Rehabilitation hospitals need a treadmill gait trainer for people who are learning to walk again after a stroke or spinal injury. Moving their legs by hand takes two therapists, who tire within minutes. The machine moves hips and knees through a walking pattern over a moving belt and carries an adjustable share of the patient's weight. One therapist runs it, fits it to the next patient without tools, and can reach the legs from both sides.

Patients arrive by wheelchair. After a stumble, a pressed stop or a power cut they must stay upright, and staff must then be able to let them down without power. It stands free on a clinic floor and is wiped down daily. IEC 60601-1 applies, and ISO 13854 for finger gaps.

It is a premium product: safety and long service matter more than price. The maker is a machine builder with sheet, welding, machining, printing, moulding, casting, sewing and electronics suppliers within reach.

| Need | Target or limit |
|---|---|
| Yearly volume | 20 |
| Patient | up to 130 kg, 1.55 to 1.85 m tall, 280 to 440 mm across the hips |
| Walking speed | up to 3.5 km/h |
| Hip swing | 20° back to 40° forward |
| Knee swing | straight to 70°, never past straight |
| Weight relief | up to 100 kg; changes by 50 N at most as the body rises and falls 25 mm |
| Wheelchair access | 700 mm clear; at most 200 N to push 150 kg aboard |
| Floor space, in any setting | 5.5 x 2.0 m |
| Ceiling | 3.1 m |
| Mass | 700 kg |
| Supply | 230 V, 2,200 W |

---

**What a heavy patient asks of each axis**

The harness must lift 130 kg, about 1,300 N. One leg of such a patient weighs about 13 kg at the thigh and 8 kg at shank and foot. At 1.85 m their centres lie about 0.20 and 0.73 m below the hip. Held straight at 40°, the leg asks 9.81 x (13 x 0.20 + 8 x 0.73) x sin 40° = 53 N m at the hip, before the machine's own leg is added.

Hip to knee is about 0.245 of body height, so 380 to 453 mm. The hips stand about 820 to 980 mm above the soles.

**Everything hangs from the rear**

A portal beside the hips would be stiff, but its posts would stand where the therapist works. So a mast and a separate stand rise behind the treadmill, and a boom reaches 1,280 mm forward to the middle of the hips. No upright stands at the front or the sides. The harness rope falls between the levelling feet, so the machine needs neither ballast nor floor anchors.

Mast and boom are 160 x 80 x 5 mm S235 tube. With both winches at their peak pull of 2,750 N, the moment is 2,750 x (1.28 + 0.86) = 5.9 kN m. Through the mast's bolt holes that gives about 70 MPa.

**Carrying weight without jerking it**

A 100 kg counterweight would give constant pull at rest. But a 25 mm rise and fall at 1.5 steps a second accelerates it at 1.1 m/s², which changes the pull by 110 N. Springs do better. The rope passes under a pulley on a carriage, held down by two long springs. Each has 5.6 mm wire, 38.4 mm mean diameter and 63 coils, for 2.7 N/mm. Two springs on two rope falls give 2 x 2.7 / 4 = 1.4 N/mm at the rope, so a step changes the relief by 35 N.

Soft springs are dangerous in a fall. A patient relieved by 500 N would sink (1,275 - 500) / 1.4 = 550 mm. A bought rod lock therefore clamps the harness carriage at any stop or power cut, and when the load pin reads 60 N over the set relief, after 43 mm. The winch's peak puts 2 x 2,750 = 5.5 kN on the lock, which holds 6 kN. But after 43 mm that patient already sinks at 0.7 m/s, and the catch may pull harder than the winch. Its peak load and the lock's closing time have to be worked out before release; a stronger lock or a shock absorber must follow if 6 kN is too little.

The winch needs 130 x 9.81 x 0.040 = 51 N m at its drum and is rated at 65. It has a spring brake and a lowering governor. A handle on the column opens the brake by cable, so the patient comes down without power.

**A pelvis that floats level**

The leg units hang about 500 mm ahead of the rope that carries them. On a plain slide with guides 400 mm apart, each guide would bear 1.25 times their weight. At a friction of 0.1 that resists with a quarter of the weight, and the slide would not follow a step. Parallel arms 500 mm long and 150 apart bear 3.3 times the weight, but on four 20 mm pins, where friction acts at 10 mm against 500: 4 x 0.1 x 3.3 x 10 / 500 = 3 % of the weight. They swing from -17° to +19°, which moves the hips 309 mm, from 782 to 1,091 mm above the belt. A second winch and sprung pulley carry the frame. A catch rod under the arms keeps the shanks off the belt.

The hip units slide on size 15 rails and leave 246 to 496 mm between the pads.

**Four joint drives from one kit**

A flat 0.66 N m motor set directly on a 100:1 strain wave reducer gives 0.66 x 100 x 0.7 = 46 N m, less than the patient's leg alone asks. Setting the motor beside the joint, with a toothed belt between, adds ratio and keeps the joint thin.

| Joint | Belt | Ratio | Rated | Peak limit | Speed |
|---|---|---|---|---|---|
| Hip | 20 to 48 teeth | 240:1 | 110 N m | 150 N m | 150°/s |
| Knee | 20 to 24 teeth | 120:1 | 55 N m | 110 N m | 300°/s |

The reducer takes 140 N m on average and 204 at peaks, and its crossed roller bearing carries the leg. A 42CrMo4 crank joins it to a 30 mm square 6061 link bar. At 150 N m the bar sees 37 MPa through its counterbored bolt hole. A dowel in the crank meets the ends of a notch in the frame plate, at the hip through a buffer sleeve 2 mm thick. The knee's dowel meets them bare, as a sleeve would let the knee up to 2° past straight. At the knee's peak it presses with 110 / 0.061 = 1,800 N.

A holding brake would lock a patient's leg in a power cut. A dynamic brake on each driver board shorts the motor instead, and staff can still move the leg slowly.

A failed controller that drives a joint into its stop at full speed is not covered, as the stops absorb little. A monitor with its own angle sensor, independent of the driver, must cut the motor's power while the dynamic brake can still stop the joint in time, which may limit the fastest steps. Still to be worked out are the sensor's place, the switch that cuts a joint's power and the speed allowed at each angle.

**Fitting the next patient**

Thigh length runs from 350 to 470 mm and knee to ankle cuff from 300 to 440. A sprung plunger sets each length and a clamp lever removes the play. Cuff shells are vees, which centre limbs of different widths.

The foot lifters tilt in steps of 18°. Two lift springs of up to 85 N, 70 mm away, turn the joint with 12 N m, too much to trust to friction. Two dowels 40 mm apart, in a ring of holes, take it with 12 / 0.040 = 300 N each. A clamp lever closes the joint by hand; a spacer lifts it clear of the calf cuff's rod.

**Belt and way in**

A patient's 1,300 N on a waxed deck with friction 0.2 drags 260 N, or 13 N m at the roller's 50 mm radius. The servo gives 26 N m through a 6:1 gearhead and a 2:1 toothed belt. The rollers are crowned to centre the running belt.

The ramp climbs 243 mm over 2,100. Stop buttons stand 900 mm apart, and the handlebars turn outward for entry.

**How twenty a year are made**

Fixed structure is sawn tube and laser-cut plate, welded. Most moving parts are 6061, milled, or sawn or laser-cut where that is accurate enough. The covers come in eight shapes at twenty each, so they are printed in PA12 and need no moulds. Motors, reducers, winches, the rod lock, bearings, levers and the power supply are bought.

**Cables**

One 8 mm hybrid cable with power and CAN follows each side of the parallel arms to a hip driver. A second runs on to the knee in a loop that takes up thigh length. Stop-button cables run beside them. The laptop connects through a medical USB isolator.

**Assembly and service**

1. Weld the frames. Lower rollers, deck and endless belt in as one; the cross members lie below the belt's return run, so they lift out the same way.
2. Fit the mast, spring units, winches, electrics, column panels and boom, then the stand.
3. Hang the pelvic frame on its arms, add the bench-built joint drives, then the handlebars.
4. Push edge strip onto the cut edges of electrics panel and column roof, lay the remaining cables, close the leg covers, and fit the thigh cuffs and the back and head pads. The column's rear door is screwed on last and gives access to the electrics.

**Check against the brief**

| Target | Verdict |
|---|---|
| 20 a year | Met: no part needs a mould; price not costed |
| 130 kg | Met at the winch, 51 of 65 N m; proof load to be tested |
| 1.55 to 1.85 m | Met: thigh 350 to 470 mm, hips 782 to 1,091 mm over the belt |
| 280 to 440 mm hips | Met: 246 to 496 mm |
| 3.5 km/h | Belt met, 4.0 km/h; leg tracking to be tested |
| Hip and knee swing | Hip met, -30° to +45°. Knee met, 0 to 80°, as its dowel meets the notch bare; the harder knock has to be tested |
| Relief | Lift met by the springs, about 125 kg. Change not shown: 35 N a step leaves 15 N for friction, which counts twice as the rope reverses. Friction to be tested at 100 kg; above 7 N, the springs must be softer, and from 25 N only less friction helps |
| Wheelchair | Width met, 806 mm between stop domes; push about 170 N on the slope plus rolling drag, to be tested |
| Floor and ceiling | Met: 4.73 x 1.6 m with the handles out, 2.77 m high |
| 700 kg | Estimated at 550 kg; to be weighed |
| 2,200 W | Held by the controller. Supply and belt servo at full rating would take 2,000 + 750 = 2,750 W before losses, so it keeps the two together under 2,200 W at the inlet; whether that slows the legs is to be tested |
| No tools, access from both sides | Both met: everything is set by hand or by the winches. Whether the foot lifter's lever stays tight as the leg swings has to be tested |
| Upright after a stumble, stop or power cut; let down without power | Provided by lock, brake and governor, but whether the lock bears the catch is still to be worked out; all to be tested |
| ISO 13854 | 25 mm between link and cover window; other gaps to be gauged |
| IEC 60601-1 | Missed until the joint monitor is worked out, as a single failed driver can hurt a leg; the rest is to be tested |
| Wiped down daily | Not shown: printed PA12 is porous unless sealed, and webbing soaks up fluid. Covers need a sealing coat and straps must be washable, both proven with clinic disinfectants |
| Long service | Not shown: fatigue of links and welds, and the life of reducers, belts and ropes, must be calculated for walking loads |

Trade-offs and open points:

- With the patient's limb weights taken at the cuffs, holding the longest, heaviest leg straight at 44° takes an estimated 119 N m, over the hip's rating but under its peak. Walking does not hold that pose. At 40° it is still 110 N m, the whole rating, so the driver needs a time limit for holding the leg any higher, to be worked out from the motor's heating.
- The dynamic brake should stop a joint in about 0.2 s, still to be tested. It relies on the driver, which slows the joint near its stops to a speed that this brake can still halt. A failed driver could disable both, so the joint monitor must also be able to close the brake by itself.
- The treadmill's toothed belt has an estimated margin of only 1.2 at the servo's current limit.
- Without power, the winch turns back only with about 15 kg on the rope.
- Two cables pass within a fraction of a millimetre of cut edges on the electrics panel and column roof. Push-on edge strip covers both edges; it isn't drawn.

The joint monitor is not yet in the model that follows; there is no release without it.

design.py (build123d, millimetres) builds the pieces and their assembly, and ends with product, the parts list, where each made piece names the folder of its shop programs. Part 1 of 6:

FILE: design.py
"""Treadmill gait trainer: two powered legs on a pelvic frame, a body weight support and a ribbed belt."""
import functools
import math

from build123d import *


# ---------------------------------------------------------------- standards
PITCH = {3: 0.5, 4: 0.7, 5: 0.8, 6: 1, 8: 1.25, 10: 1.5, 12: 1.75, 16: 2}  # ISO 261
CLEAR = {3: 3.4, 4: 4.5, 5: 5.5, 6: 6.6, 8: 9, 10: 11, 12: 13.5}  # ISO 273
CAP_HEAD = {3: 5.5, 4: 7, 5: 8.5, 6: 10, 8: 13, 10: 16, 12: 18}  # ISO 4762
BUTTON_HEAD = {3: 5.7, 4: 7.6, 5: 9.5, 6: 10.5, 8: 14}  # ISO 7380
SPANNER = {12: 18}  # ISO 4017
CLINCH = {3: (4.2, 6.3, 1.5), 4: (5.4, 7.9, 2)}  # self-clinching nuts: hole, outside, height
COUNTERBORE = {4: 8, 5: 10, 6: 11, 8: 15, 10: 18}
HTD_5M, AT10 = (5, 0.57, 2.2), (10, 0.91, 2)  # toothed belts: pitch, from the pulley's tips to the pitch line, and the belt's back
AT10_GROOVE = (5.2, 2.5, 25)  # ISO 17396: floor, depth, and the angle of each flank
# Screws that turn or shake (legs, pelvic frame, rollers, drums and pins) are set with medium threadlocker.
PLAY, LEAD_IN, PCB, COLLAR_L, LOCK_WASHER, WASHER_M12, ROD_SHIM = 0.2, 0.5, 1.6, 14, 1, 2.5, 1

# ---------------------------------------------------------------- skeleton
RIGHT, LEFT = -1, 1
SIDES = {RIGHT: "right", LEFT: "left"}
HIP_Z, LEG_Y, THIGH, SHANK = 1178, 224, 370, 350
HIP_POSE, KNEE_POSE = {RIGHT: 17, LEFT: -5}, {RIGHT: 9, LEFT: 25}
HIP_RANGE, KNEE_RANGE, ANKLE_SWING = (-30, 45), (0, 80), 20
THIGH_TRAVEL, SHANK_TRAVEL, WIDTH_TRAVEL = (-20, 100), (-50, 90), (-20, 105)
LIFT_RANGE, HOIST_TRAVEL, HANGER_TILT = (-17, 19), 1100, 50

# ---------------------------------------------------------------- joint drive
# A drive's frame: x forward, y up the link, z outward along the joint's axis, from the middle of the link bar.
BAR, BAR_START = 30, 54.5
PLATE_T, PLATE_R, PLATE_TOP = 12, 64, 222
PLATE_IN = BAR / 2 + PLAY
PLATE_OUT = PLATE_IN + PLATE_T
BELT_W, MOTOR_TEETH, TAKE_UP = 9, 20, 2  # HTD 5M-9; the motor slides each way to tension it
PULLEY_Z, PULLEY_FACE, PULLEY_HUB = 28, 11, {20: 23, 24: 27, 48: 38}
REDUCER_RATIO, REDUCER_D, REDUCER_BODY, REDUCER_FLANGE, REDUCER_PILOT, REDUCER_PCD = 100, 107, 86, 10, 67, 96  # size 25
OUTPUT_D, OUTPUT_PILOT, OUTPUT_PCD = 63, 20, 42
CRANK_T, CRANK_R, CRANK_L, CRANK_BOLTS, CRANK_NECK, CRANK_BLEND = 12, 44, 112, (80, 101), 76, 24
CRANK_IN = -BAR / 2 - CRANK_T
STOP_R, DOWEL, DOWEL_SEAT, BUFFER_D, BUFFER_L = 61, 8, 7.99, 12, 8
MAGNET_D, MAGNET_L, LIMIT_R, LIMIT_SWING = 6, 4, 29, 47  # a travel switch trips 11 degrees before its magnet is over it
MAGNET_SEAT = (14, 7)  # aluminium, so that the steel crank leaves the encoder magnet's field alone
GUARD_R, GUARD_WALL, GUARD_PCD, GUARD_NOTCH = 65, 2, 78, 44
CUP_D, CUP_L, CUP_PILOT, CUP_PCD, CAP_T = 84, 32, 36, 76, 5
STATOR_D, STATOR_BORE, STATOR_Z, STATOR_L, ROTOR_BORE, LEAD_Z = 69, 42, 11, 10, 30, 24
SHAFT_D, SHAFT_FLAT, SHAFT_OUT = 10, 4.5, 32
MOTOR_BEARING, MOTOR_BEARING_Z = (10, 13.8, 22, 6), (-5, 28)  # 6900: bore, inner ring, outside, width
CAP_SPIGOT, WAVE_WASHER, LEAD_BUSH = 3, 1, 10
SPACER_L, DRIVER_D, BUS_PEG, SENSOR_PLUG = 6, 86, (37.3, 2.36), (16, 33)  # the pegs of a Micro-Fit 2x4 header
DRIVER_Z = CUP_L + CAP_T + SPACER_L
PILLAR_L, ANGLE_BOARD, ANGLE_HOLES, ANGLE_PLUG = 47, (-10, 74, 26), ((68, -14), (68, 14)), 70
# Directions from the joint, in degrees: to the motor, along the angle board, of the crank at mid swing; and of the motor's cable socket.
KNEE_DRIVE = dict(motor=68, sensor=50, crank=270 - sum(KNEE_RANGE) / 2, swing=KNEE_RANGE[1] - KNEE_RANGE[0], socket=35, screw=(-36, 68),
                  teeth=24, centres=220, peak=110)  # belt 550; twice the motor's rated torque
HIP_DRIVE = dict(motor=185, sensor=145, crank=270 + sum(HIP_RANGE) / 2, swing=HIP_RANGE[1] - HIP_RANGE[0], socket=50, screw=(-118, -52),
                 teeth=48, centres=221.4, peak=150)  # belt 615; the reducer bears 140 N m on average, 204 at peaks
MOTOR_TORQUE, MOTOR_RPM, EFFICIENCY = 0.66, 6000, 0.7
DRIVES = {"knee": KNEE_DRIVE, "hip": HIP_DRIVE}
COVER_SCREW_R, CABLE_Z, HIP_OUTLET, CABLE_POST, CLIP_PILLAR = 147, -33.5, 15, (-110, 30), 50

# ---------------------------------------------------------------- covers
COVER_HALF, COVER_WALL, COVER_R, COVER_BEVEL, COVER_BLEND = 52, 3, 71, 9, 9
THIGH_LOBE, HIP_LOBE, SHOULDER, SHOULDER_R = 70, 88, (-18, 208), 20
FINGER_ROOM = 25  # ISO 13854
HIP_WAIST, WAIST_R = (-80, -167), 100  # leaves finger room to the thigh cover's shoulder, at full extension of the shortest thigh
BOSS_D, BOSS_H, WINDOW_Z, WINDOW_END = 96, 6, (-29, 16), {"knee": 372, "hip": 364}
LIP_R, LIP_T = GUARD_R + 2.5, 2  # the walls of a window reach in to the guard ring
SEAM, COVER_GAP, SCREW_WELL, GROMMET_D, CABLE_D, LEG_CABLE_D, TAIL_ROOT = 0.4, 1.5, 12, 12, 6.5, 8, -270

# ---------------------------------------------------------------- links and cuffs
CHANNEL_W, CHANNEL_BACK, CHANNEL_SPAN, CHANNEL_FORK, CHANNEL_BOLTS = 50, -25, (66, 280), 232, (76, 168, 212)
CHANNEL_TIP = (30, 2)  # length and depth of a step: on the shortest thighs the rear flank's tip swings in behind the hip plate
SLIDE_W = BAR + 0.1  # between milled flanks; at full length 94 of the thigh bar and 62 of the shank bar stay in
THIGH_BAR_END, THIGH_PLUNGER, THIGH_LEVER, THIGH_STOP = 284, 210, 192, 212  # the lever stands high, to bear on the bar at full length
SHANK_BAR_END, SLIDER_SPAN, SLIDER_W, LID_T, LID_SCREWS = 372, (220, 372), 42, 5, (234, 300, 364)
SHANK_PLUNGER, SHANK_LEVER, SHANK_STOP, SLIDER_PLUG, TICK = 262, 238, 246, 305, (1, 0.3)
LEVER_X, INDEX_PITCH, INDEX_PIN, STOP_SCREW, THIGH_STOP_SCREW = -9, 10, 6, 5, 8
ROD_D, ROD_FRONT, ROD_BACK, ROD_IN, ROD_BEND = 16, 150, 40, 225, 25
ROD_KEY, KEY_DEPTH, GROOVE_DEPTH, DEPTH_TRAVEL, SIDE_TRAVEL = (5, 28), 3, 3.5, (-90, 0), (-15, 57)  # DIN 6885 key; a cuff is set fore and aft, and inward
ROD_BLOCK, ROD_HEIGHT, ROD_BLOCK_SCREW, CALF = (30, 44, 28), 12, 15, 146
CUFF_BLOCK, CUFF_BLOCK_FRONT, CUFF_ALONG, SWIVEL_PIN = (17, 20), 24, 155, 5
WRAP_T, STRAP_T, STRAP_W, FOLD_R = 5, 2, 50, 5
FOLD_PITCH = 2 * (FOLD_R + STRAP_T)
# A shell is a vee with a round root: thighs of 120 to 195 across, and ankles and calves of 70 to 165, seat on both its flanks. r is the wrap as it is closed here.
CRADLE, STRAP_BAR, STRAP_SLOT, HEAD_SUNK = 50, (14, 8), 5, 4
CUFFS = {"calf": dict(r=62, root=44, flank=72, seat=12, heel=(30, 18), shell=70, wrap=96, screws=((-12, 0), (12, 0))),
         "thigh": dict(r=70, root=65, flank=64, seat=14, heel=(42, 36), shell=88, wrap=120, screws=((-11, -15), (-11, 15), (11, -15), (11, 15)))}
# A thigh cuff slides inward from where it is drawn; there the two cuffs pass each other at the narrowest hip width.
THIGH_CUFF_Y, CUFF_TRAVEL, CUFF_FOOT, CUFF_LEVER_Z, CUFF_GROOVE = 122, 40, (22, 12), -9, 3
TONGUE, TONGUE_X, TONGUE_END, CUFF_LUG = (15, 44, 6), -28.5, 46, (44, 56)
LIFTER_Y, LIFTER_ARM, LIFTER_HUB, LIFTER_END, LINK_T = 131, (175, 30, 20), 128, 196, 14
LIFTER_BAR, LIFTER_HOOKS, HOOK_R, HOOK_WIRE, LIFT_SPRING_L, SLING = (190, 24, 4), (48, 148), 10, 2, 84, (50, 6, 2)
HOOK_LEG, HOOK_WRAP = 7, 185
TILT_R, TILT_STEPS, TILT_SPACER, TILT_STUD = 20, 20, (12, 8.4, 28), 60  # the spacer lifts the lever over the calf cuff's rod

# ---------------------------------------------------------------- pelvic frame
BEAM_X, BEAM_Z, BEAM_HALF, BEAM_H, BEAM_T = -390, 1170, 421, 150, 20
BEAM_BACK = BEAM_X - BEAM_T
RAIL, RAIL_L, RAIL_Y, RAIL_Z, RAIL_PITCH = 15, 220, 245, 45, 60  # size 15 profile rail
RUNNER, RUNNER_HOLES = (61, 34, 28), 26
BRACKET, BRACKET_BOLTS, BRACKET_DOWELS = (80, 128, 36), (9, 36), 16
BRACKET_Y = LEG_Y + PLATE_IN - BRACKET[0] / 2
BRACKET_X = BEAM_X + RUNNER[2] + BRACKET[2] / 2
POST_W, POST_T, POST_SPAN, POST_BOLTS = 60, 20, (1095, 1680), (18, 64)
BACK_PAD, BACK_PAD_Z, PAD_X, PAD_PLATE, CLOTH = (260, 250, 60, 42), 1280, -198, 6, 1  # width, height, corner, foam
HEAD_PAD, HEAD_PAD_Z, HEAD_TRAVEL, HEAD_ARM_D = (156, 266, 45, 30), 1616, 70, 32
HEAD_FLANGE, HEAD_DOWEL = (48, 14), 16
HIP_PAD, HIP_PAD_X = (120, 130, 40, 20), -45
HIP_POST, HIP_POST_X, HIP_POST_BOLT, HIP_POST_SCREW = (40, 30, 69), -110, 11, 8
PAD_EDGE = 12
BELT_Y, BELT_ANCHOR, BELT_PLEATS, BELT_BUCKLE, STRAP_PLATE = 35, 25, 9, 88, (20, 50, 3)
PAD_SCREW_Z, PAD_ROD_Z, PAD_ROD_D, PAD_TRAVEL, YOKE_X, YOKE_T = 1340, 45, 25, 40, -590, 12
PAD_GUIDE, PAD_GUIDE_BOLTS, SLIDE_BUSH = (150, 60), (19, 66), (28, 60)
ROPE_BLOCK, ROPE_BLOCK_Z, EYE_X = (90, 40, 50), 1450, -502
SIDE_Y, SIDE_Z, SIDE_TUBE, SIDE_END, GUSSET_T = 450, 1168, 38, 87, 10  # the shortest thigh, at the widest hips and full flexion, keeps finger room to the stop button
SIDE_BOLTS, HANDLE_BOLTS = (-370, -260), (25, 70)
SIDE_DOWELS, GUSSET_BOLTS, GUSSET_DOWELS, CORNER_BLOCK, CORNER_BOLT = (-392, -282), 42, 64, (56, 84, 50), (31, -38)
HANDLE_D, HANDLE_WALL, HANDLE_BEND, GRIP_D, GRIP_X = 30, 4, 90, 38, 246
CORE_START, HANDLE_CORNER, HANDLE_TIP, GRIP_RINGS = 10, 335, (403, 135, 1250), (196, 210, 224)
BUTTON_X, BUTTON_BOX, BUTTON_DOME, BUTTON_PLATE, BUTTON_HOLES = 200, 85, 94, 5, 34
SLEEVE_D, SLEEVE_L, SLEEVE_FLAT, SLEEVE_X, SLEEVE_SCREW = 50, 66, 22, 192, 20
SLEEVE_FLOOR, HANDLE_PLUG, LOCK_PIN, HANDLE_WASHER = 6, 17, 10, 4
SLEEVE_BACK = SLEEVE_X - SLEEVE_L / 2
HANDLE_START = SLEEVE_BACK + SLEEVE_FLOOR + PLAY

# ---------------------------------------------------------------- parallel arms
STAND_X, STAND, STAND_WALL, STAND_TOP, STAND_FOOT = -1020, 120, 5, 1290, 200
ARM_L, ARM_W, ARM_T, PIVOT_Z = 500, 44, 15, (1090, 1240)
PIN_D, PIN_END, BUSH_D, BUSH_FLANGE, CHEEK_T = 20, 16, 23, 2, 15
PIVOT_SHIM = 1  # chosen to suit the stand's tube
ARM_Y = STAND / 2 + BUSH_FLANGE + PIVOT_SHIM + PLAY
QUADRANT_Y, QUADRANT_T, STOP_BAR, LIFT_BUFFER, STAND_PILLAR = 44, 8, (20, 164), (30, 22), 30
CATCH_D, CATCH_ROWS, CATCH_ANGLES = 12, (190, 220), range(-19, 6, 3)  # 26 of hip height from hole to hole; the first is for parking

# ---------------------------------------------------------------- treadmill
BELT_Z, TREAD_X, TREAD_L, TREAD_W, STRIP_W, STRIP_T, SKIRT = 250, 30, 1840, 820, 120, 3, 150
RUN_W, RUN_T, RIB_PITCH = 564, 6, 58
SIDE_BEAM, SIDE_BEAM_L, END_T = (50, 150, 5), 1826, 3
BEAM_OUT = TREAD_W / 2 - STRIP_T - END_T
BEAM_IN = BEAM_OUT - SIDE_BEAM[0]
BEAM_MID = BEAM_OUT - SIDE_BEAM[0] / 2
BASE_T, BASE_Z, FOOT_T = 12, BELT_Z - STRIP_T - SIDE_BEAM[1], 15
STRIP_SCREWS, SKIRT_SCREW, SOCKET_X, SOCKET_Y, SOCKET_SCREW = (-870, -840, -60, 415, 840, 870), 895, -415, 368, 32
STRIP_HOLE = 6.5  # wide for M5, as the strip's holes meet the beam's over its whole length
ROLLER_D, ROLLER_WALL, ROLLER_L, ROLLER_X, AXLE_D = 100, 4, 580, 840, 20
CROWN, CROWN_L = 1, 145  # each end of a roller tapers by so much on the diameter, which centres the belt
ROLLER_Z = BELT_Z - RUN_T - ROLLER_D / 2
ROLLER_BEARING, HUB_END, HUB_SPIGOT, AXLE_BLOCK_T = (20, 28.6, 47, 14), 326, 60, 20  # 6204
FORK_Y, FORK_END, FORK_TRAVEL, NIP_GUARD = BEAM_IN - AXLE_BLOCK_T / 2, 36, 6, 45
TAKE_IN, FORK_LEDGE = 20, 50  # the front roller stands so far in: with the fork's travel, 26 of take-up
ROLLERS = {"rear roller": -ROLLER_X, "front roller": ROLLER_X - TAKE_IN}
BASE_RIB, RIB_Y, RIB_L, CROSS_RIB_X = (20, 60), 88, 740, -760
DECK, DECK_FACE, MOUNT, MOUNT_X, MOUNT_Y, MOUNT_PAD, CROSS = (1500, 670, 18), (600, 2), (40, 20), (-615, 0, 615), 318, (56, 12), (60, 40, 4)
DECK_Z = BELT_Z - RUN_T - DECK_FACE[1] - DECK[2]
CROSS_Z = BASE_Z - CROSS[1] / 2  # under the belt's return run, so that the endless belt lifts out with deck and rollers
TREAD_TEETH, TREAD_CENTRES, TREAD_FACE, TREAD_MOTOR_Z, SEAT_Y, SEAT_T = (15, 30), 251.4, 27, 85, 286, 8  # belt 25 AT10/730
TREAD_MOTOR_X = -ROLLER_X + math.sqrt(TREAD_CENTRES**2 - (ROLLER_Z - TREAD_MOTOR_Z) ** 2)
SEAT, SEAT_TRAVEL = (108, 84), 7  # the motor slides each way to tension the drive belt
CROSS_X, PAN_FRONT = (TREAD_MOTOR_X + (SEAT[0] + CROSS[0]) / 2, *MOUNT_X[1:]), TREAD_MOTOR_X + 44
FOOT_X, FOOT_Y, GUARD_END, GUARD_RISE, PAN_DEPTH = 840, 325, (58, 28), 25, 44
PAN_RELIEF = (90, 3.5, 7)  # the heads of the belt motor's lower screws slide in it
RAMP_L, RAMP_T, RAMP_LANDING, RAMP_RIB, KERB, RAMP_MAT = 2150, 4, 50, 140, 50, (2060, 780, 1)  # 1 in 8.6: 170 N pushes 150 kg up

# ---------------------------------------------------------------- column and weight support
COLUMN_TURN, COLUMN_X, COLUMN_HALF, COLUMN_TOP, PANEL_T, FLANGE = 45, (-320, 200), 200, 2440, 2, 30
COLUMN_MID, SHELL_HALF = sum(COLUMN_X) / 2, (COLUMN_X[1] - COLUMN_X[0]) / 2 - PANEL_T
PANEL_SCREWS, FLANGE_SCREW, FLANGE_LINE, COLUMN_FEET = (385, 1040, 1695, 2130, 2350), 190, 181, (-270, 130)
DISPLAY_AT, DISPLAY, SWITCH_AT, SLOT_W, FACE_SCREW = (10, 1555), (110, 60), (18, 1443), 8, (155, PANEL_SCREWS[2])
RELEASE_Z, RELEASE_SLOT, RELEASE_SCREW, RELEASE_TRAVEL, PANEL_SEAM = 1610, 170, 93, 100, (-95, 1925)
SCALE_AT = -125
FITTINGS = {"Knob encoder": (80, 1658), "Status lamp": (25, 1830), "Key switch": (55, 1915), "USB socket": (0, 510)}
SHELF_AT, SHELF, SHELF_T, SHELF_TILT, LAPTOP = (-30, 1020), (420, 290), 3, 30, (380, 260, 20)
INLET_AT, ENTRY_AT, ENTRY_D, HOOD_Z = (-220, 400), (110, 1150), 60, 2040
BOOM_TURN, BOOM_REACH, BOOM_Z, MAST, ROPE_Y, ROPE_D = 15, 1280, 2680, (160, 80, 5), 56, 6
MAST_TOP, MAST_FOOT, MAST_BOLTS, KNEE_PLATE_T = BOOM_Z - MAST[0] / 2, (260, 180), ((-15, 2480), (55, 2480), (-15, 2570), (55, 2570)), 6
GUSSET_X, GUSSET_HALF, FORK_ROOM = (-66, 300), 60, 2  # each gusset stands so far off the mast, for the tubes' tolerance, the coats and the welds' pull
SHEAVE_R, SHEAVE_W, GUIDE_T, ROPE_BUSH, MAST_SLEEVE, PIN_SEAT = 45, 15, 6, 18, 20, (36, 60)
SHEAVE_RIM, SHEAVE_HOOD = SHEAVE_R + 5, (2, 3, 26, 120)  # gap, wall, width and degrees
PELVIS_REACH = BOOM_REACH - 2 * ROPE_Y / math.tan(math.radians(BOOM_TURN))
WINCH_Y, WINCH_Z, WINCH_LUG, DRUM_R, DRUM_L, WINCH_SHAFT = 116, 2170, 10, 40, 72, 20  # ten turns: the lift, the springs' take-up and two that stay on
WINCH_RATED, WINCH_PEAK, WINCH_SPEED = 65, 110, 150  # N m, and degrees a second; with its brake open, 15 kg on the rope turn the gear
KEEPER_R, KEEPER_D, SHEAVE_BEARING, SHEAVE_WASHER = 56, 22, (20, 27, 42, 12), 2  # 6004
SPRING_Y, SPRING_OFF, SPRING_ROD, SPRING_SPAN, SPRING_BLOCK = 104, 36, 25, (935, 1885), 15
CARRIAGE, CARRIAGE_PIN, POINTER_Y, POINTER_Z, SPRING_TRAVEL, FLOAT_SAG = (56, 116, 95), 73, 18, 40, 420, 225
SPRING_D, SPRING_WIRE, SPRING_FREE, SPRING_COILS = 44, 5.6, 885, 63  # 1.4 N/mm at the rope: a step's 25 mm change the relief by 35 N
SPRING_L = SPRING_SPAN[1] - SPRING_SPAN[0] - CARRIAGE[2]
CARRIAGE_PIN_L = 2 * SPRING_OFF - SPRING_ROD - 3.5
# A rod lock catches the patient: its own springs clamp the harness's carriage at any stop, power cut or fault, and when the load pin reads 60 N over the set relief, 43 down.
# After Reset it stays shut while winch and legs stand the patient up; the controller opens it only once the load pin reads that relief.
LOCK_ROD, LOCK_STUD, LOCK_BODY, LOCK_Z, LOCK_BOLT, LOCK_SOCKET = 20, (10, 16), (100, 140), 715, 38, (-36, -25)
LOCK_BRACKET = (140, 80, 8)
PANEL, PANEL_Z, MAIN_BOARD, MAIN_Z, MAIN_LIFT, SUPPLY, SUPPLY_Z = (240, 700, 5), 850, (200, 140), 1090, 10, (127, 295, 41), 762
MAIN_HOLES = tuple((x, y) for x in (-94, 0, 94) for y in (-64, 64))
MAIN_PLUGS = {"supply": (-24, -56), "right leg": (-76, -2), "left leg": (-76, -32), "right stop": (-84, 48), "left stop": (-84, 24), "harness winch": (14, 56), "pelvis winch": (-20, 56),
              "load pin": (42, 56), "belt": (26, -54), "panel": (84, 28), "USB": (80, -42), "contactors": (-52, -56), "coils": (-70, -58), "resistor": (2, -24), "lock": (48, -54)}
CONTACTOR, CONTACTORS_AT, RESISTOR, RESISTOR_AT, FUSE, FUSE_AT = (33, 45, 47), ((-98, 116), (-58, 116)), (30, 165, 60), (-102, -70), (22, 50, 24), (30, 116)
ISOLATOR, ISOLATOR_AT = (36, 56, 22), (96, 116)
PANEL_UNITS = (*[("Contactor", CONTACTOR, at) for at in CONTACTORS_AT], ("Brake resistor", RESISTOR, RESISTOR_AT), ("Main fuse", FUSE, FUSE_AT), ("USB isolator", ISOLATOR, ISOLATOR_AT))
LEG_PINS, BELT_PINS, LOCK_PINS = "BUS BUS BUS CANH GND GND GND CANL", "SAFE_A SAFE_B GND CANH CANL", "LOCK GND"
MOTOR_AMPS, BUS_AMPS, LOCK_AMPS, CONTACT_AMPS = 8.7, 30, 0.63, 6.5  # a joint at rated torque and full speed; the main fuse; the rod lock; a Micro-Fit contact for 0.75 mm2, among six that are loaded
STOP_PINS = {"right stop": "KEY LOOP_A KEY LOOP_B", "left stop": "LOOP_A COIL_A LOOP_B COIL_B"}
SENSOR_PINS, LOAD_PINS = "+3V3 GND SDA SCL LIMIT_A LIMIT_B", "+3V3 GND LOAD_AP LOAD_AN LOAD_BP LOAD_BN"
PANEL_PINS = {"Display": ("+12V", "GND", "SDA", "SCL"), "Knob encoder": ("KNOB_A", "KNOB_B", "GND"), "Reset switch": ("RESET", "GND"), "Status lamp": ("+12V", "LAMP"), "Key switch": ("+12V", "KEY")}
HANGER_Z, HANGER_HALF, HANGER_DROP, HANGER_T, HANGER_TAB, HOOK_X = 2480, 172, 110, 5, 16, 48
JAW, SWIVEL_TOP, HANGER_PIN, HANGER_EYE, PIN_THREAD, EYE_RIVET = 25, 77, 10, 12, (8, 13), 33  # ISO 7379 shoulder screw
VEST, VEST_Z, WEBBING, VEST_STRAP, BUCKLE, BUCKLE_BAR = (240, 330, 150, 45, 5), 2010, 38, 112, (70, 8, 10), 29.5
VEST_LAP, VEST_TAIL, VEST_FOLD = 60, 210, 95  # with its flap and its straps' tails let out, the vest closes on a girth of 1,350
GROIN_Y, GROIN_DROP, GROIN_R, GROIN_BUCKLE, GROIN_PAD, HANGER_BUCKLE = 50, 130, 45, 40, 70, 160
# The vest is parked, drawn up short. For a patient its straps are let out to their sewn stops: the yoke is then 1,080 above the crotch, 130 over the tallest head.
STRAP_LET_OUT, STRAP_STOP, STRAP_FOLD = 500, 60, 295


# ================================================================ sketch and feature helpers
UP, DOWN = (Align.CENTER, Align.CENTER, Align.MIN), (Align.CENTER, Align.CENTER, Align.MAX)
CUT = Mode.SUBTRACT
ORIGIN = [(0, 0)]


def polar(r, angle, about=(0, 0)):
    return about[0] + r * math.cos(math.radians(angle)), about[1] + r * math.sin(math.radians(angle))


def ring(pcd, count, start=0, about=(0, 0)):
    return [polar(pcd / 2, start + 360 * k / count, about) for k in range(count)]


def grid(xs, ys):
    return [(x, y) for x in xs for y in ys]


def both(v):
    return -v, v


def facing(at, z, x=None):
    """A place whose z points that way."""
    return Location(Plane(origin=at, z_dir=z, x_dir=x))


def mouths(face, level, spots):
    """Places on a face such as "+X"; spots are the two other coordinates, in the order x, y, z."""
    k = "XYZ".index(face[1])
    out = [int(face[0] + "1") * (i == k) for i in range(3)]
    return [facing((*p[:k], level, *p[k:]), out) for p in spots]


def drill(face, level, spots, d, depth):
    with Locations(*mouths(face, level, spots)):
        Cylinder(d / 2, depth, align=DOWN, mode=CUT)


def sink(face, level, spots, d, mouth):
    with Locations(*mouths(face, level, spots)):
        Cone(d / 2, mouth / 2, (mouth - d) / 2, align=DOWN, mode=CUT)


def tap(face, level, spots, d, depth):
    """Blind threads, drilled three pitches deeper."""
    drill(face, level, spots, round(d - PITCH[d], 1), depth + 3 * PITCH[d])
    drill(face, level, spots, d, depth)


def counterbore(face, level, spots, d, depth, head):
    drill(face, level, spots, CLEAR[d], depth)
    drill(face, level, spots, COUNTERBORE[d], head)


def countersink(face, level, spots, d, depth):
    drill(face, level, spots, CLEAR[d], depth)
    sink(face, level, spots, CLEAR[d], 2.24 * d)


def block(xs, ys, zs, mode=Mode.ADD):
    with Locations((sum(xs) / 2, sum(ys) / 2, sum(zs) / 2)):
        Box(*(abs(b - a) for a, b in (xs, ys, zs)), mode=mode)


def disc(d, z0, z1, spots=ORIGIN, mode=Mode.ADD):
    with Locations(*[(*p, z0) for p in spots]):
        Cylinder(d / 2, z1 - z0, align=UP, mode=mode)


def keyway(d, width, z0, z1):
    """DIN 6885, toward +x."""
    block((0, d / 2 + width / 2 - 0.2), both(width / 2), (z0, z1), CUT)


def shaft_key(d, width, z0, z1):
    block((0, d / 2 + width / 2 - 0.5), both(width / 2 - 0.02), (z0, z1))


def path(points, radii, closed=False):
    """Straights through the points, with an arc of its radius at each corner."""
    points, stops, edges = [Vector(p) for p in points], [], []
    for k, (p, r) in enumerate(zip(points, radii)):
        if not r:
            stops.append((p, None, p))
            continue
        a, b = (points[k - 1] - p).normalized(), (points[(k + 1) % len(points)] - p).normalized()
        half = math.radians(a.get_angle(b)) / 2
        stops.append((p + a * (r / math.tan(half)), p + (a + b).normalized() * (r / math.sin(half) - r), p + b * (r / math.tan(half))))
    for k, (start, middle, end) in enumerate(stops):
        if middle is not None:
            edges.append(Edge.make_three_point_arc(start, middle, end))
        following = stops[(k + 1) % len(stops)][0]
        if (closed or k + 1 < len(stops)) and (following - end).length > 1e-6:
            edges.append(Edge.make_line(end, following))
    return Wire(edges)


def rounded(*corners):
    """A face from corners (x, y) or (x, y, radius)."""
    turn = sum(a[0] * b[1] - a[1] * b[0] for a, b in zip(corners, corners[1:] + corners[:1]))
    corners = corners if turn > 0 else corners[::-1]
    return Face(path([c[:2] for c in corners], [c[2] if len(c) > 2 else 0 for c in corners], closed=True))


def wrapped(*circles):
    """The face inside a band laid anticlockwise round circles (x, y, radius); a negative radius is a hollow."""
    pairs = list(zip(circles, circles[1:] + circles[:1]))
    normals = [math.degrees(math.atan2(b[1] - a[1], b[0] - a[0]) - math.acos((a[2] - b[2]) / math.dist(a[:2], b[:2]))) for a, b in pairs]
    edges = []
    for k, (a, b) in enumerate(pairs):
        start, end = normals[k - 1], normals[k]
        turn = (end - start) % 360 if a[2] > 0 else -((start - end) % 360)
        edges.append(Edge.make_three_point_arc(*(polar(a[2], start + turn * f, a) for f in (0, 0.5, 1))))
        edges.append(Edge.make_line(polar(a[2], end, a), polar(b[2], end, b)))
    return Face(Wire(edges))


def sector(r, start, end):
    arc = Edge.make_three_point_arc(*(polar(r, a) for a in (start, (start + end) / 2, end)))
    return Face(Wire([Edge.make_line((0, 0), arc @ 0), arc, Edge.make_line(arc @ 1, (0, 0))]))


def folded(points, t, r):
    """The section of a bent sheet: one skin runs through the points, the metal lies to its left; r is the inside radius, unless a point gives its own."""
    insides, points = [p[2] if len(p) > 2 else r for p in points], [Vector(p[:2]) for p in points]
    ways = [(b - a).normalized() for a, b in zip(points, points[1:])]
    near, far = [], []
    for k, (p, r) in enumerate(zip(points, insides)):
        a, b = ways[max(k - 1, 0)], ways[min(k, len(ways) - 1)]
        q = p + Vector(-a.Y - b.Y, a.X + b.X) * (t / (1 + a.dot(b)))
        turn = a.cross(b).Z
        radii = (0, 0) if abs(turn) < 1e-9 else (r + t, r) if turn > 0 else (r, r + t)
        near.append((p.X, p.Y, radii[0]))
        far.append((q.X, q.Y, radii[1]))
    return rounded(*near, *far[::-1])


def slab(face, z0, z1, plane=Plane.XY, mode=Mode.ADD):
    extrude(plane.offset(z0) * face, amount=z1 - z0, dir=plane.z_dir, mode=mode)


def lathe(*profile, mode=Mode.ADD):
    """Revolves corners (diameter, z) or (diameter, z, radius) about Z."""
    revolve(Plane.XZ * rounded(*[(c[0] / 2, *c[1:]) for c in profile]), Axis.Z, mode=mode)


def oblong(w, h, r, at=(0, 0)):
    return rounded(*[(at[0] + x * w / 2, at[1] + y * h / 2, r) for x, y in ((-1, -1), (1, -1), (1, 1), (-1, 1))])


def slot(a, b, width):
    return wrapped((*a, width / 2), (*b, width / 2))


def hexagon(flats):
    return rounded(*ring(flats / math.cos(math.pi / 6), 6))


def box_tube(w, h, wall, start, end, plane=Plane.XY, r=None):
    r = 2 * wall if r is None else r
    slab(oblong(w, h, r), start, end, plane)
    slab(oblong(w - 2 * wall, h - 2 * wall, max(r - wall, 0)), start, end, plane, CUT)


def bent(points, radius, d, mode=Mode.ADD):
    """Round stock along straights and bends."""
    line = path(points, [0, *[radius] * (len(points) - 2), 0])
    sweep(Face(Wire.make_circle(d / 2, Plane(points[0], z_dir=Vector(points[1]) - Vector(points[0])))), line, mode=mode)


def band(r, t, height, start, end):
    """Part of a ring about Z, r inside."""
    revolve(Rot(0, 0, start) * (Plane.XZ * oblong(t, height, 0, (r + t / 2, 0))), Axis.Z, end - start)


FRONT = Plane.XZ  # sketches in x and z; its depth runs along -y


# ================================================================ covers
def motor_at(joint):
    return polar(DRIVES[joint]["centres"], DRIVES[joint]["motor"])


def cover_screws(joint):
    return [polar(COVER_SCREW_R, DRIVES[joint]["motor"]), DRIVES[joint]["screw"]]


def cable_ports(joint):
    """Where a cable passes the cover's rim, and its direction outward."""
    socket = DRIVES[joint]["socket"]
    if joint == "knee":
        return [(polar(THIGH_LOBE, socket, motor_at(joint)), socket)]
    return [(polar(HIP_LOBE, socket + 180, motor_at(joint)), socket + 180), (polar(COVER_R, HIP_OUTLET), HIP_OUTLET)]


def cover_outline(joint, inset):
    if joint == "knee":
        circles = [(0, 0, COVER_R), (*motor_at(joint), THIGH_LOBE), (-4, 250, -15), (*SHOULDER, SHOULDER_R)]
    else:
        circles = [(0, 0, COVER_R), (*motor_at(joint), HIP_LOBE), (*HIP_WAIST, -WAIST_R)]
    return wrapped(*[(x, y, r - inset) for x, y, r in circles])


def cover_body(joint, inset):
    """The teardrop with its bevelled, blended rim; with an inset, the room inside."""
    half, bevel = COVER_HALF - inset, COVER_BEVEL - inset * (2 - math.sqrt(2))
    with BuildPart() as body:
        slab(cover_outline(joint, inset), -half, half)
        chamfer(body.edges().filter_by(Plane.XY), bevel)
        fillet(body.edges().filter_by(Plane.XY), COVER_BLEND - inset)
    return body.part


def swing_ends(joint):
    return [DRIVES[joint]["crank"] + a for a in both(DRIVES[joint]["swing"] / 2)]


def window(joint, more=0):
    """What the link swings in. Its rear wall lies along the link at its stop, with finger room between them."""
    rear, end = swing_ends(joint)[0], WINDOW_END[joint]
    back, front = polar((BAR if joint == "knee" else CHANNEL_W) / 2 + FINGER_ROOM + more, rear - 90), polar(more, end + 90)
    return rounded(back, polar(2 * COVER_R, rear, back), polar(3 * COVER_R, (rear + end) / 2), polar(2 * COVER_R, end, front), front)


def window_walls(joint):
    """On the inner half: with the guard ring and the frame plate they shut the window off from the drive."""
    with BuildPart() as walls:
        slab(cover_outline(joint, COVER_WALL / 2), WINDOW_Z[0] - LIP_T, -SEAM / 2)
        slab(cover_outline(joint, COVER_WALL + SEAM), -SEAM / 2, PLATE_IN - LEAD_IN)
        slab(window(joint, LIP_T), *both(COVER_HALF), mode=Mode.INTERSECT)
        slab(window(joint), *WINDOW_Z, mode=CUT)
        disc(2 * LIP_R, *both(COVER_HALF), mode=CUT)
    return walls.part


def stop_shield(joint):
    """On the outer half: it closes the frame plate's notch, in which the stop dowel runs."""
    rear, front = swing_ends(joint)
    with BuildPart() as shield:
        slab(cover_outline(joint, COVER_WALL / 2), WINDOW_Z[1], WINDOW_Z[1] + LIP_T)
        slab(sector(2 * COVER_R, rear - 3, front + 3), *both(COVER_HALF), mode=Mode.INTERSECT)
        disc(2 * LIP_R, *both(COVER_HALF), mode=CUT)
    return shield.part


def tongue_section(more, side=1):
    """The cuff slide's tongue, with so much room all round."""
    t, h, r = TONGUE
    return oblong(t + 2 * more, h + 2 * more, r + more, (side * TONGUE_X, THIGH_CUFF_Y))


def cuff_saddle(more):
    """The hollow of the thigh cover's inner half, into which the shell's heel goes back"""
    cuff, floor = CUFFS["thigh"], CHANNEL_BACK - CUFF_FOOT[1] + more
    heel, depth = cuff["heel"][0] + more / 2, COVER_HALF + floor + 1
    mouth = heel + depth / math.tan(math.radians(CRADLE))
    with BuildPart() as saddle:
        slab(rounded((-heel, floor, 20), (heel, floor, 20), (mouth, floor - depth), (-mouth, floor - depth)), *[y - THIGH_CUFF_Y for y in both(cuff["shell"] / 2 + more)], FRONT)
    return saddle.part


@functools.cache
def cover_halves(joint):
    """The outer and the inner half of a right leg's cover."""
    skin, room, walls, shield = cover_body(joint, 0), cover_body(joint, COVER_WALL), window_walls(joint), stop_shield(joint)
    top, screws, saddle, lining = COVER_HALF + BOSS_H, cover_screws(joint), cuff_saddle(COVER_GAP), cuff_saddle(COVER_GAP + LIP_T)
    with BuildPart() as shell:
        add(skin)
        add(room - lining if joint == "knee" else room, mode=CUT)
        for s in (1, -1) if joint == "knee" else (1,):  # round boss on the joint's axis
            lathe((0, s * (COVER_HALF - 1)), (BOSS_D + 2, s * (COVER_HALF - 1)), (BOSS_D - 2 * BOSS_H, s * top, 6), (0, s * top))
            lathe((0, s * (COVER_HALF - 4)), (BOSS_D, s * (COVER_HALF - 4)), (BOSS_D - 14, s * (top - COVER_WALL)), (0, s * (top - COVER_WALL)), mode=CUT)
        slab(window(joint), *WINDOW_Z, mode=CUT)
        add(shield)
        if joint == "knee":
            block(both(CHANNEL_W / 2 + 1.5), (PLATE_TOP - 4, CHANNEL_SPAN[1]), (CHANNEL_BACK - 3.5, PLATE_IN + 1.5), CUT)
            disc(24, PLATE_OUT, top, [(0, THIGH_PLUNGER)], CUT)
            drill("+Z", top, [(LEVER_X, THIGH_LEVER)], 10, 20)
            block((TONGUE_X - TONGUE[0] / 2 - COVER_GAP, CUFF_FOOT[0] + COVER_GAP), [THIGH_CUFF_Y + y for y in both(TONGUE[1] / 2 + COVER_GAP)], (-top, CHANNEL_BACK), CUT)
            drill("-X", -COVER_R, [(THIGH_CUFF_Y, CUFF_LEVER_Z)], 10, COVER_R + TONGUE_X)
        else:
            block((BRACKET_X, TAIL_ROOT), (-62, 42), (PLATE_IN - 1, PLATE_OUT + 1), CUT)  # the hip plate's tail
            slab(oblong(HIP_POST[0] + 2 * COVER_GAP, HIP_POST[1] + 2 * COVER_GAP, 2, (HIP_POST_X, 0)), -top, 0, mode=CUT)
        for at, way in cable_ports(joint):
            with Locations(facing((*at, CABLE_Z), (*polar(1, way), 0))):
                Cylinder(GROMMET_D / 2, 16, mode=CUT)
    halves = []
    for s, face, seat, mode in ((1, "+Z", PLATE_OUT, Mode.INTERSECT), (-1, "-Z", PLATE_IN, CUT)):
        gap = s * SEAM / 2
        with BuildPart() as outer_side:
            block(both(400), both(400), (gap, 100))
            for at, way in cable_ports(joint):  # a tongue closes each cable port
                with Locations(Pos(*at, CABLE_Z + gap) * Rot(0, 0, way)):
                    Box(16, GROMMET_D + 10 - 2 * gap, 40, align=UP)
            if joint == "hip":
                block((BRACKET_X, TAIL_ROOT), (-66 - gap, 44 + gap), (-1, PLATE_IN + 1), CUT)
        with BuildPart() as half:
            add(shell.part)
            add(outer_side.part, mode=mode)
            if s < 0:
                add(walls)
            disc(16, *sorted((seat, s * (COVER_HALF - 1))), screws)  # screw wells reach down to the frame plate
            drill(face, s * top, screws, SCREW_WELL, top - s * seat - 2.5)
            drill(face, s * top, screws, CLEAR[4], top - s * seat)
            if joint == "knee":
                add(saddle, mode=CUT)
        halves.append(half.part)
    return halves


def make_cover(joint, half, side):
    shape = cover_halves(joint)[half == "inner"]
    with BuildPart() as cover:
        add(shape)
        if side == LEFT:
            mirror(about=Plane.XY, mode=Mode.REPLACE)
    return cover.part


# ================================================================ pads and handlebars
def pad_body(size, inset, start):
    width, height, corner, foam = size
    with BuildPart() as body:
        slab(oblong(width - 2 * inset, height - 2 * inset, corner - inset), start, foam + CLOTH - inset)
        fillet(body.edges().group_by(Axis.Z)[-1], PAD_EDGE + CLOTH - inset)
    return body.part

def make_pad_foam(size):
    return pad_body(size, CLOTH, 0)


def make_pad_cover(size, skirt=PAD_PLATE):
    outside, inside = pad_body(size, 0, -skirt), pad_body(size, CLOTH, -skirt)
    with BuildPart() as cover:
        add(outside)
        add(inside, mode=CUT)
    return cover.part


def handle_points(side, start):
    """The handlebar's centre line, from the side arm's axis."""
    x, y, z = HANDLE_TIP
    return [(start, 0, 0), (HANDLE_CORNER, 0, 0), (x, side * (y - SIDE_Y), z - SIDE_Z)]


def make_handlebar(side):
    with BuildPart() as bar:
        bent(handle_points(side, HANDLE_START), HANDLE_BEND, HANDLE_D)
        bent(handle_points(side, HANDLE_START), HANDLE_BEND, HANDLE_D - 2 * HANDLE_WALL, CUT)
        drill("+Y", HANDLE_D, [(SLEEVE_X, 0)], LOCK_PIN + 0.1, 2 * HANDLE_D)
    return bar.part


def make_grip(side):
    points = handle_points(side, GRIP_X)
    tip = facing(points[2], Vector(points[2]) - Vector(points[1]))
    with BuildPart() as plug:
        lathe((0, 0), (GRIP_D, 0), (GRIP_D, 10, 8), (0, 10))
    with BuildPart() as groove:
        lathe((GRIP_D + 2, -2), (GRIP_D + 2, 2), (GRIP_D - 2, 0.5), (GRIP_D - 2, -0.5))
    with BuildPart() as grip:
        bent(points, HANDLE_BEND, GRIP_D)
        bent(points, HANDLE_BEND, HANDLE_D - 0.8, CUT)
        add(plug.part.moved(tip))
        for back in GRIP_RINGS:
            add(groove.part.moved(tip * Pos(0, 0, -back)), mode=CUT)
    return grip.part


# ================================================================ joint drive
def pillar_spots(joint):
    return [polar(math.hypot(x, y), DRIVES[joint]["sensor"] + math.degrees(math.atan2(y, x))) for x, y in ANGLE_HOLES]


def cup_screws(joint):
    return ring(CUP_PCD, 4, DRIVES[joint]["socket"] + 45, motor_at(joint))


CHANNEL_SCREWS = grid(both((CHANNEL_W + BAR) / 4), CHANNEL_BOLTS)
TAIL_Y = BEAM_Z - HIP_Z
TAIL_BOLTS = [(BRACKET_X + x, TAIL_Y + y) for x, y in grid(*map(both, BRACKET_BOLTS))]
TAIL_DOWELS = [(BRACKET_X, TAIL_Y + y) for y in both(BRACKET_DOWELS)]
HIP_POST_BOLTS, HIP_POST_SCREWS = [(HIP_POST_X + x, 0) for x in both(HIP_POST_BOLT)], grid([HIP_POST_X - HIP_POST_SCREW], both(HIP_POST_SCREW))
GUARD_SCREWS, REDUCER_SCREWS, OUTPUT_SCREWS = ring(GUARD_PCD, 4, 45)[:2], ring(REDUCER_PCD, 10), ring(OUTPUT_PCD, 8, 22.5)


def make_frame_plate(joint):
    """Carries reducer, motor and boards. The ends of the notch in its rim are the joint's hard stops."""
    drive, h = DRIVES[joint], PLATE_T / 2
    with BuildPart() as plate:
        if joint == "knee":
            slab(wrapped((0, 0, PLATE_R), (*motor_at(joint), CUP_D / 2 + 6), (-19, PLATE_TOP - 8, 8)), -h, h)
            disc(5, -h, h, CHANNEL_SCREWS, CUT)
            disc(10, -h, h, [(0, THIGH_PLUNGER)], CUT)
            disc(6, -h, h, [(LEVER_X, THIGH_LEVER)], CUT)
            slab(oblong(PLATE_R, TONGUE[1] + 2, TONGUE[2] + 1, (TONGUE_X + TONGUE[0] / 2 + 1 - PLATE_R / 2, THIGH_CUFF_Y)), -h, h, mode=CUT)
        else:
            rear = BRACKET_X - BRACKET[2] / 2 + 4
            slab(wrapped((0, 0, PLATE_R), (TAIL_ROOT, TAIL_Y + 148, -100), (rear, TAIL_Y + 44, 4), (rear, TAIL_Y - 44, 4), (-290, TAIL_Y - 78, -30),
                         (*motor_at(joint), CUP_D / 2 + 10), (*HIP_WAIST, PLATE_R - COVER_R - WAIST_R)), -h, h)
            disc(CLEAR[8], -h, h, TAIL_BOLTS + HIP_POST_BOLTS, CUT)
            disc(6, -h, h, TAIL_DOWELS, CUT)
            disc(5, -h, h, [CABLE_POST], CUT)
        ends = swing_ends(joint)
        stop = BUFFER_D if joint == "hip" else DOWEL + 0.015  # the knee's dowel is bare, so that it can't pass straight
        with BuildSketch() as notch:
            add(sector(2 * PLATE_R, *ends))
            Circle(STOP_R - stop / 2 - PLAY, mode=CUT)
            for a in ends:
                add(slot(polar(STOP_R - PLAY, a), polar(2 * PLATE_R, a), stop))
        extrude(notch.sketch, amount=h, both=True, mode=CUT)
        disc(REDUCER_PILOT, -h, h, mode=CUT)
        disc(5, -h, h, REDUCER_SCREWS, CUT)
        for width, at in [(CUP_PILOT + 0.1, motor_at(joint)), *grid([CLEAR[4] + 0.3], cup_screws(joint))]:
            slab(slot(*[polar(r, drive["motor"], at) for r in both(TAKE_UP)], width), -h, h, mode=CUT)
        disc(3, -h, h, pillar_spots(joint), CUT)
        disc(4, -h, h, cover_screws(joint), CUT)
    return plate.part


def limit_magnet(joint):
    return polar(LIMIT_R, 270 + DRIVES[joint]["sensor"] - DRIVES[joint]["crank"])


def make_crank():
    """Joins the reducer's flange to the link bar, and carries the magnets of the angle board. The leg's side loads bend its neck, which widens past the dowel."""
    w, (x, y) = BAR / 2 - 1, limit_magnet("hip")
    with BuildPart() as crank:
        slab(wrapped((0, 0, CRANK_R), (-w - CRANK_BLEND, -CRANK_NECK, -CRANK_BLEND), (3 - w, 3 - CRANK_L, 3), (w - 3, 3 - CRANK_L, 3), (w + CRANK_BLEND, -CRANK_NECK, -CRANK_BLEND)), 0, CRANK_T)
        drill("+Z", CRANK_T, ORIGIN, OUTPUT_PILOT, 3)
        drill("-Z", 0, OUTPUT_SCREWS, CLEAR[8], CRANK_T)
        drill("-Z", 0, OUTPUT_SCREWS, CAP_HEAD[8] + 1, 8.5)
        drill("-Z", 0, ORIGIN, *MAGNET_SEAT)
        drill("-Z", 0, [limit_magnet("knee"), (x, y), (-x, y)], MAGNET_D + 0.1, MAGNET_L / 2)
        disc(3, 0, CRANK_T, GUARD_SCREWS, CUT)
        disc(DOWEL_SEAT, 0, CRANK_T, [(0, -STOP_R)], CUT)
        disc(10, 0, CRANK_T, [(0, -r) for r in CRANK_BOLTS], CUT)
    return crank.part


def make_magnet_seat():
    d, length = MAGNET_SEAT[0] - 0.06, MAGNET_SEAT[1]
    with BuildPart() as seat:
        lathe((0, -length), (d - 2 * LEAD_IN, -length), (d, LEAD_IN - length), (d, 0), (0, 0))
        drill("+Z", 0, ORIGIN, MAGNET_D + 0.1, MAGNET_L / 2)
    return seat.part


def make_guard():
    """Turns with the crank and closes the cover's window against fingers."""
    d, t = 2 * GUARD_R, GUARD_WALL
    with BuildPart() as guard:
        lathe((GUARD_PCD - 9, -t), (d, -t, 2), (d, CRANK_T + BAR - 0.6), (d - 2 * t, CRANK_T + BAR - 0.6), (d - 2 * t, 0), (GUARD_PCD - 9, 0))
        block(both(GUARD_NOTCH / 2), (-d, 0), both(d), CUT)
        disc(CLEAR[3], -t, 0, GUARD_SCREWS, CUT)
    return guard.part


def make_motor_cup():
    seat, c, pilot = MOTOR_BEARING[2] + 0.02, LEAD_IN, CUP_PILOT - 0.04
    with BuildPart() as cup:
        lathe((seat - 3, -8), (pilot - 2 * c, -8), (pilot, c - 8), (pilot, 0), (CUP_D - 2 * c, 0), (CUP_D, c), (CUP_D, CUP_L), (STATOR_D + 2 * c, CUP_L), (STATOR_D, CUP_L - c), (STATOR_D, STATOR_Z),
              (STATOR_D - 3, STATOR_Z), (STATOR_D - 3, 3), (seat + 2 * c, 3), (seat, 3 - c), (seat, MOTOR_BEARING_Z[0]), (seat - 3, MOTOR_BEARING_Z[0]))
        tap("-Z", 0, ring(CUP_PCD, 4, 45), 4, 10)
        tap("+Z", CUP_L, ring(CUP_PCD, 4, 45), 3, 8)
        drill("+Y", CUP_D / 2, [(0, LEAD_Z)], LEAD_BUSH, 10)
    return cup.part


def make_motor_cap():
    seat, c, spigot = MOTOR_BEARING[2] + 0.02, LEAD_IN, STATOR_D - 0.04
    low, floor = -CAP_SPIGOT, MOTOR_BEARING_Z[1] + MOTOR_BEARING[3] + WAVE_WASHER - CUP_L
    with BuildPart() as cap:
        lathe((seat + 2 * c, low), (spigot - 2 * c, low), (spigot, low + c), (spigot, 0), (CUP_D, 0), (CUP_D, CAP_T - c), (CUP_D - 2 * c, CAP_T), (seat - 3, CAP_T), (seat - 3, floor), (seat, floor), (seat, low + c))
        disc(CLEAR[3], 0, CAP_T, ring(CUP_PCD, 4, 45), CUT)
    return cap.part


SHAFT_END = DRIVER_Z - MAGNET_L


def make_rotor_shaft():
    c, hub, neck, nose, journal = LEAD_IN, ROTOR_BORE - 0.04, SHAFT_D + 3, SHAFT_D - 0.03, SHAFT_D + 0.005  # k5
    front, rear = MOTOR_BEARING_Z[0] + MOTOR_BEARING[3], MOTOR_BEARING_Z[1]
    seat, end = STATOR_Z - 1, STATOR_Z + STATOR_L + 2
    with BuildPart() as shaft:
        lathe((0, -SHAFT_OUT), (nose - 2 * c, -SHAFT_OUT), (nose, c - SHAFT_OUT), (nose, front - 8), (journal, front - 7), (journal, front), (neck, front), (neck, seat - 3),
              (ROTOR_BORE + 4, seat - 3), (ROTOR_BORE + 4, seat), (hub, seat), (hub, end - c), (hub - 2 * c, end), (neck, end), (neck, rear),
              (journal, rear), (journal, SHAFT_END - c), (journal - 2 * c, SHAFT_END), (0, SHAFT_END))
        drill("+Z", SHAFT_END, ORIGIN, MAGNET_D + 0.1, MAGNET_L - 1)
        block((SHAFT_FLAT, SHAFT_D), both(SHAFT_D), (-SHAFT_OUT, 8 - SHAFT_OUT), CUT)
    return shaft.part


def make_stator():
    low, high = STATOR_Z, STATOR_Z + STATOR_L
    with BuildPart() as stator:
        disc(STATOR_D - 0.04, low, high)
        disc(STATOR_BORE, low, high, mode=CUT)
        lathe((STATOR_BORE + 2, low - 6, 2), (STATOR_D - 5, low - 6, 2), (STATOR_D - 5, high + 6, 1), (STATOR_BORE + 2, high + 6, 2))
    return stator.part


def make_reducer_case():
    face = PLATE_IN
    with BuildPart() as case:
        lathe((OUTPUT_D + 0.1, -14), (REDUCER_BODY, -14), (REDUCER_BODY, face - REDUCER_FLANGE), (REDUCER_D, face - REDUCER_FLANGE), (REDUCER_D, face), (REDUCER_PILOT - 0.04, face),
              (REDUCER_PILOT - 0.04, face + 9), (REDUCER_PILOT - 2, face + 10), (SHAFT_D + 0.1, face + 10), (SHAFT_D + 0.1, 12.1), (OUTPUT_D + 0.1, 12.1))
        disc(CLEAR[5], face - REDUCER_FLANGE, face, REDUCER_SCREWS, CUT)
    return case.part


def make_flexspline():
    face = -BAR / 2
    with BuildPart() as spline:
        lathe((0, face - 2), (OUTPUT_PILOT - 0.04, face - 2), (OUTPUT_PILOT - 0.04, face), (OUTPUT_D, face), (OUTPUT_D, 12), (OUTPUT_D - 2, 12), (OUTPUT_D - 2, -3), (0, -3))
        disc(8, face, face + 11, OUTPUT_SCREWS, CUT)
    return spline.part


def make_wave_generator():
    end = PLATE_IN + SHAFT_OUT
    with BuildPart() as generator:
        disc(OUTPUT_D - 2.1, 4, 12)
        disc(SHAFT_D, 12, end)
        block((SHAFT_FLAT, SHAFT_D), both(SHAFT_D), (end - 8, end), CUT)
    return generator.part


def tip_radius(teeth, profile):
    return teeth * profile[0] / math.pi / 2 - profile[1]


def make_pulley(teeth, bore, face, hub=0, key=0, profile=HTD_5M, flanged=True):
    r, span = tip_radius(teeth, profile), (1, face + 1) if flanged else (0, face + 2)
    with BuildPart() as pulley:
        disc(2 * r, *span)
        if profile == AT10:
            floor, depth, flank = AT10_GROOVE
            side = [(r - depth, floor / 2), (r, floor / 2 + depth * math.tan(math.radians(flank)))]
            for k in range(teeth):
                slab(Rot(0, 0, 360 * k / teeth) * rounded(*side, *flipped(side)[::-1]), *span, mode=CUT)
        else:
            disc(3, *span, ring(2 * r - 1.2, teeth), CUT)
        if flanged:
            for z in (0, face + 1):
                disc(2 * r + 6, z, z + 1)
        if hub:
            disc(hub, face + 2, face + 9)
            drill("+X", hub / 2, [(0, face + 5.5)], 4, hub / 2)
        else:
            disc(CLEAR[5], 0, face + 2, PULLEY_BOLTS, CUT)
        disc(bore, 0, face + 9, mode=CUT)
        if key:
            keyway(bore, key, 0, face + 9)
    return pulley.part


def make_toothed_belt(teeth, centres, width, profile=HTD_5M):
    first, second = (tip_radius(n, profile) for n in teeth)
    with BuildPart() as belt:
        for back, mode in ((profile[2], Mode.ADD), (0, CUT)):
            slab(wrapped((0, 0, first + back), (centres, 0, second + back)), -width / 2, width / 2, mode=mode)
    return belt.part


def make_driver_board():
    with BuildPart() as board:
        disc(DRIVER_D, 0, PCB)
        disc(3.2, 0, PCB, ring(CUP_PCD, 4, 45), CUT)
        disc(3, 0, PCB, grid(*map(both, BUS_PEG)), CUT)
    return board.part


def make_angle_board():
    start, end, half = ANGLE_BOARD
    with BuildPart() as board:
        slab(oblong(end - start, 2 * half, 4, ((start + end) / 2, 0)), 0, PCB)
        disc(3.2, 0, PCB, ANGLE_HOLES, CUT)
    return board.part


# ================================================================ links, cuffs and foot lifters
LIFTER_BOLTS = [(y - LIFTER_Y, 0) for y in both(8)]
TILT_DOWELS = [(LIFTER_HUB + x, 0) for x in both(TILT_R)]
LID_SPOTS = grid(both((SLIDER_W + BAR) / 4), [-r for r in LID_SCREWS])


def block_screws(r):
    return [(0, y - r) for y in both(ROD_BLOCK_SCREW)]


def link_bar(end, plunger, stop, screw, travel):
    """A square bar below its joint: index holes outside, and inside a groove for the stop screw."""
    h = BAR / 2
    block(both(h), (-end, -BAR_START), both(h))
    disc(DOWEL, -h, h, [(0, -STOP_R)], CUT)
    counterbore("+Z", h, [(0, -r) for r in CRANK_BOLTS], 10, BAR, 11)
    drill("+Z", h, [(0, -plunger - k) for k in range(travel[0], travel[1] + 1, INDEX_PITCH)], INDEX_PIN + PLAY, 7)
    slab(slot(*[(0, -stop - k) for k in travel], screw + PLAY), -h, 5.5 - h, mode=CUT)
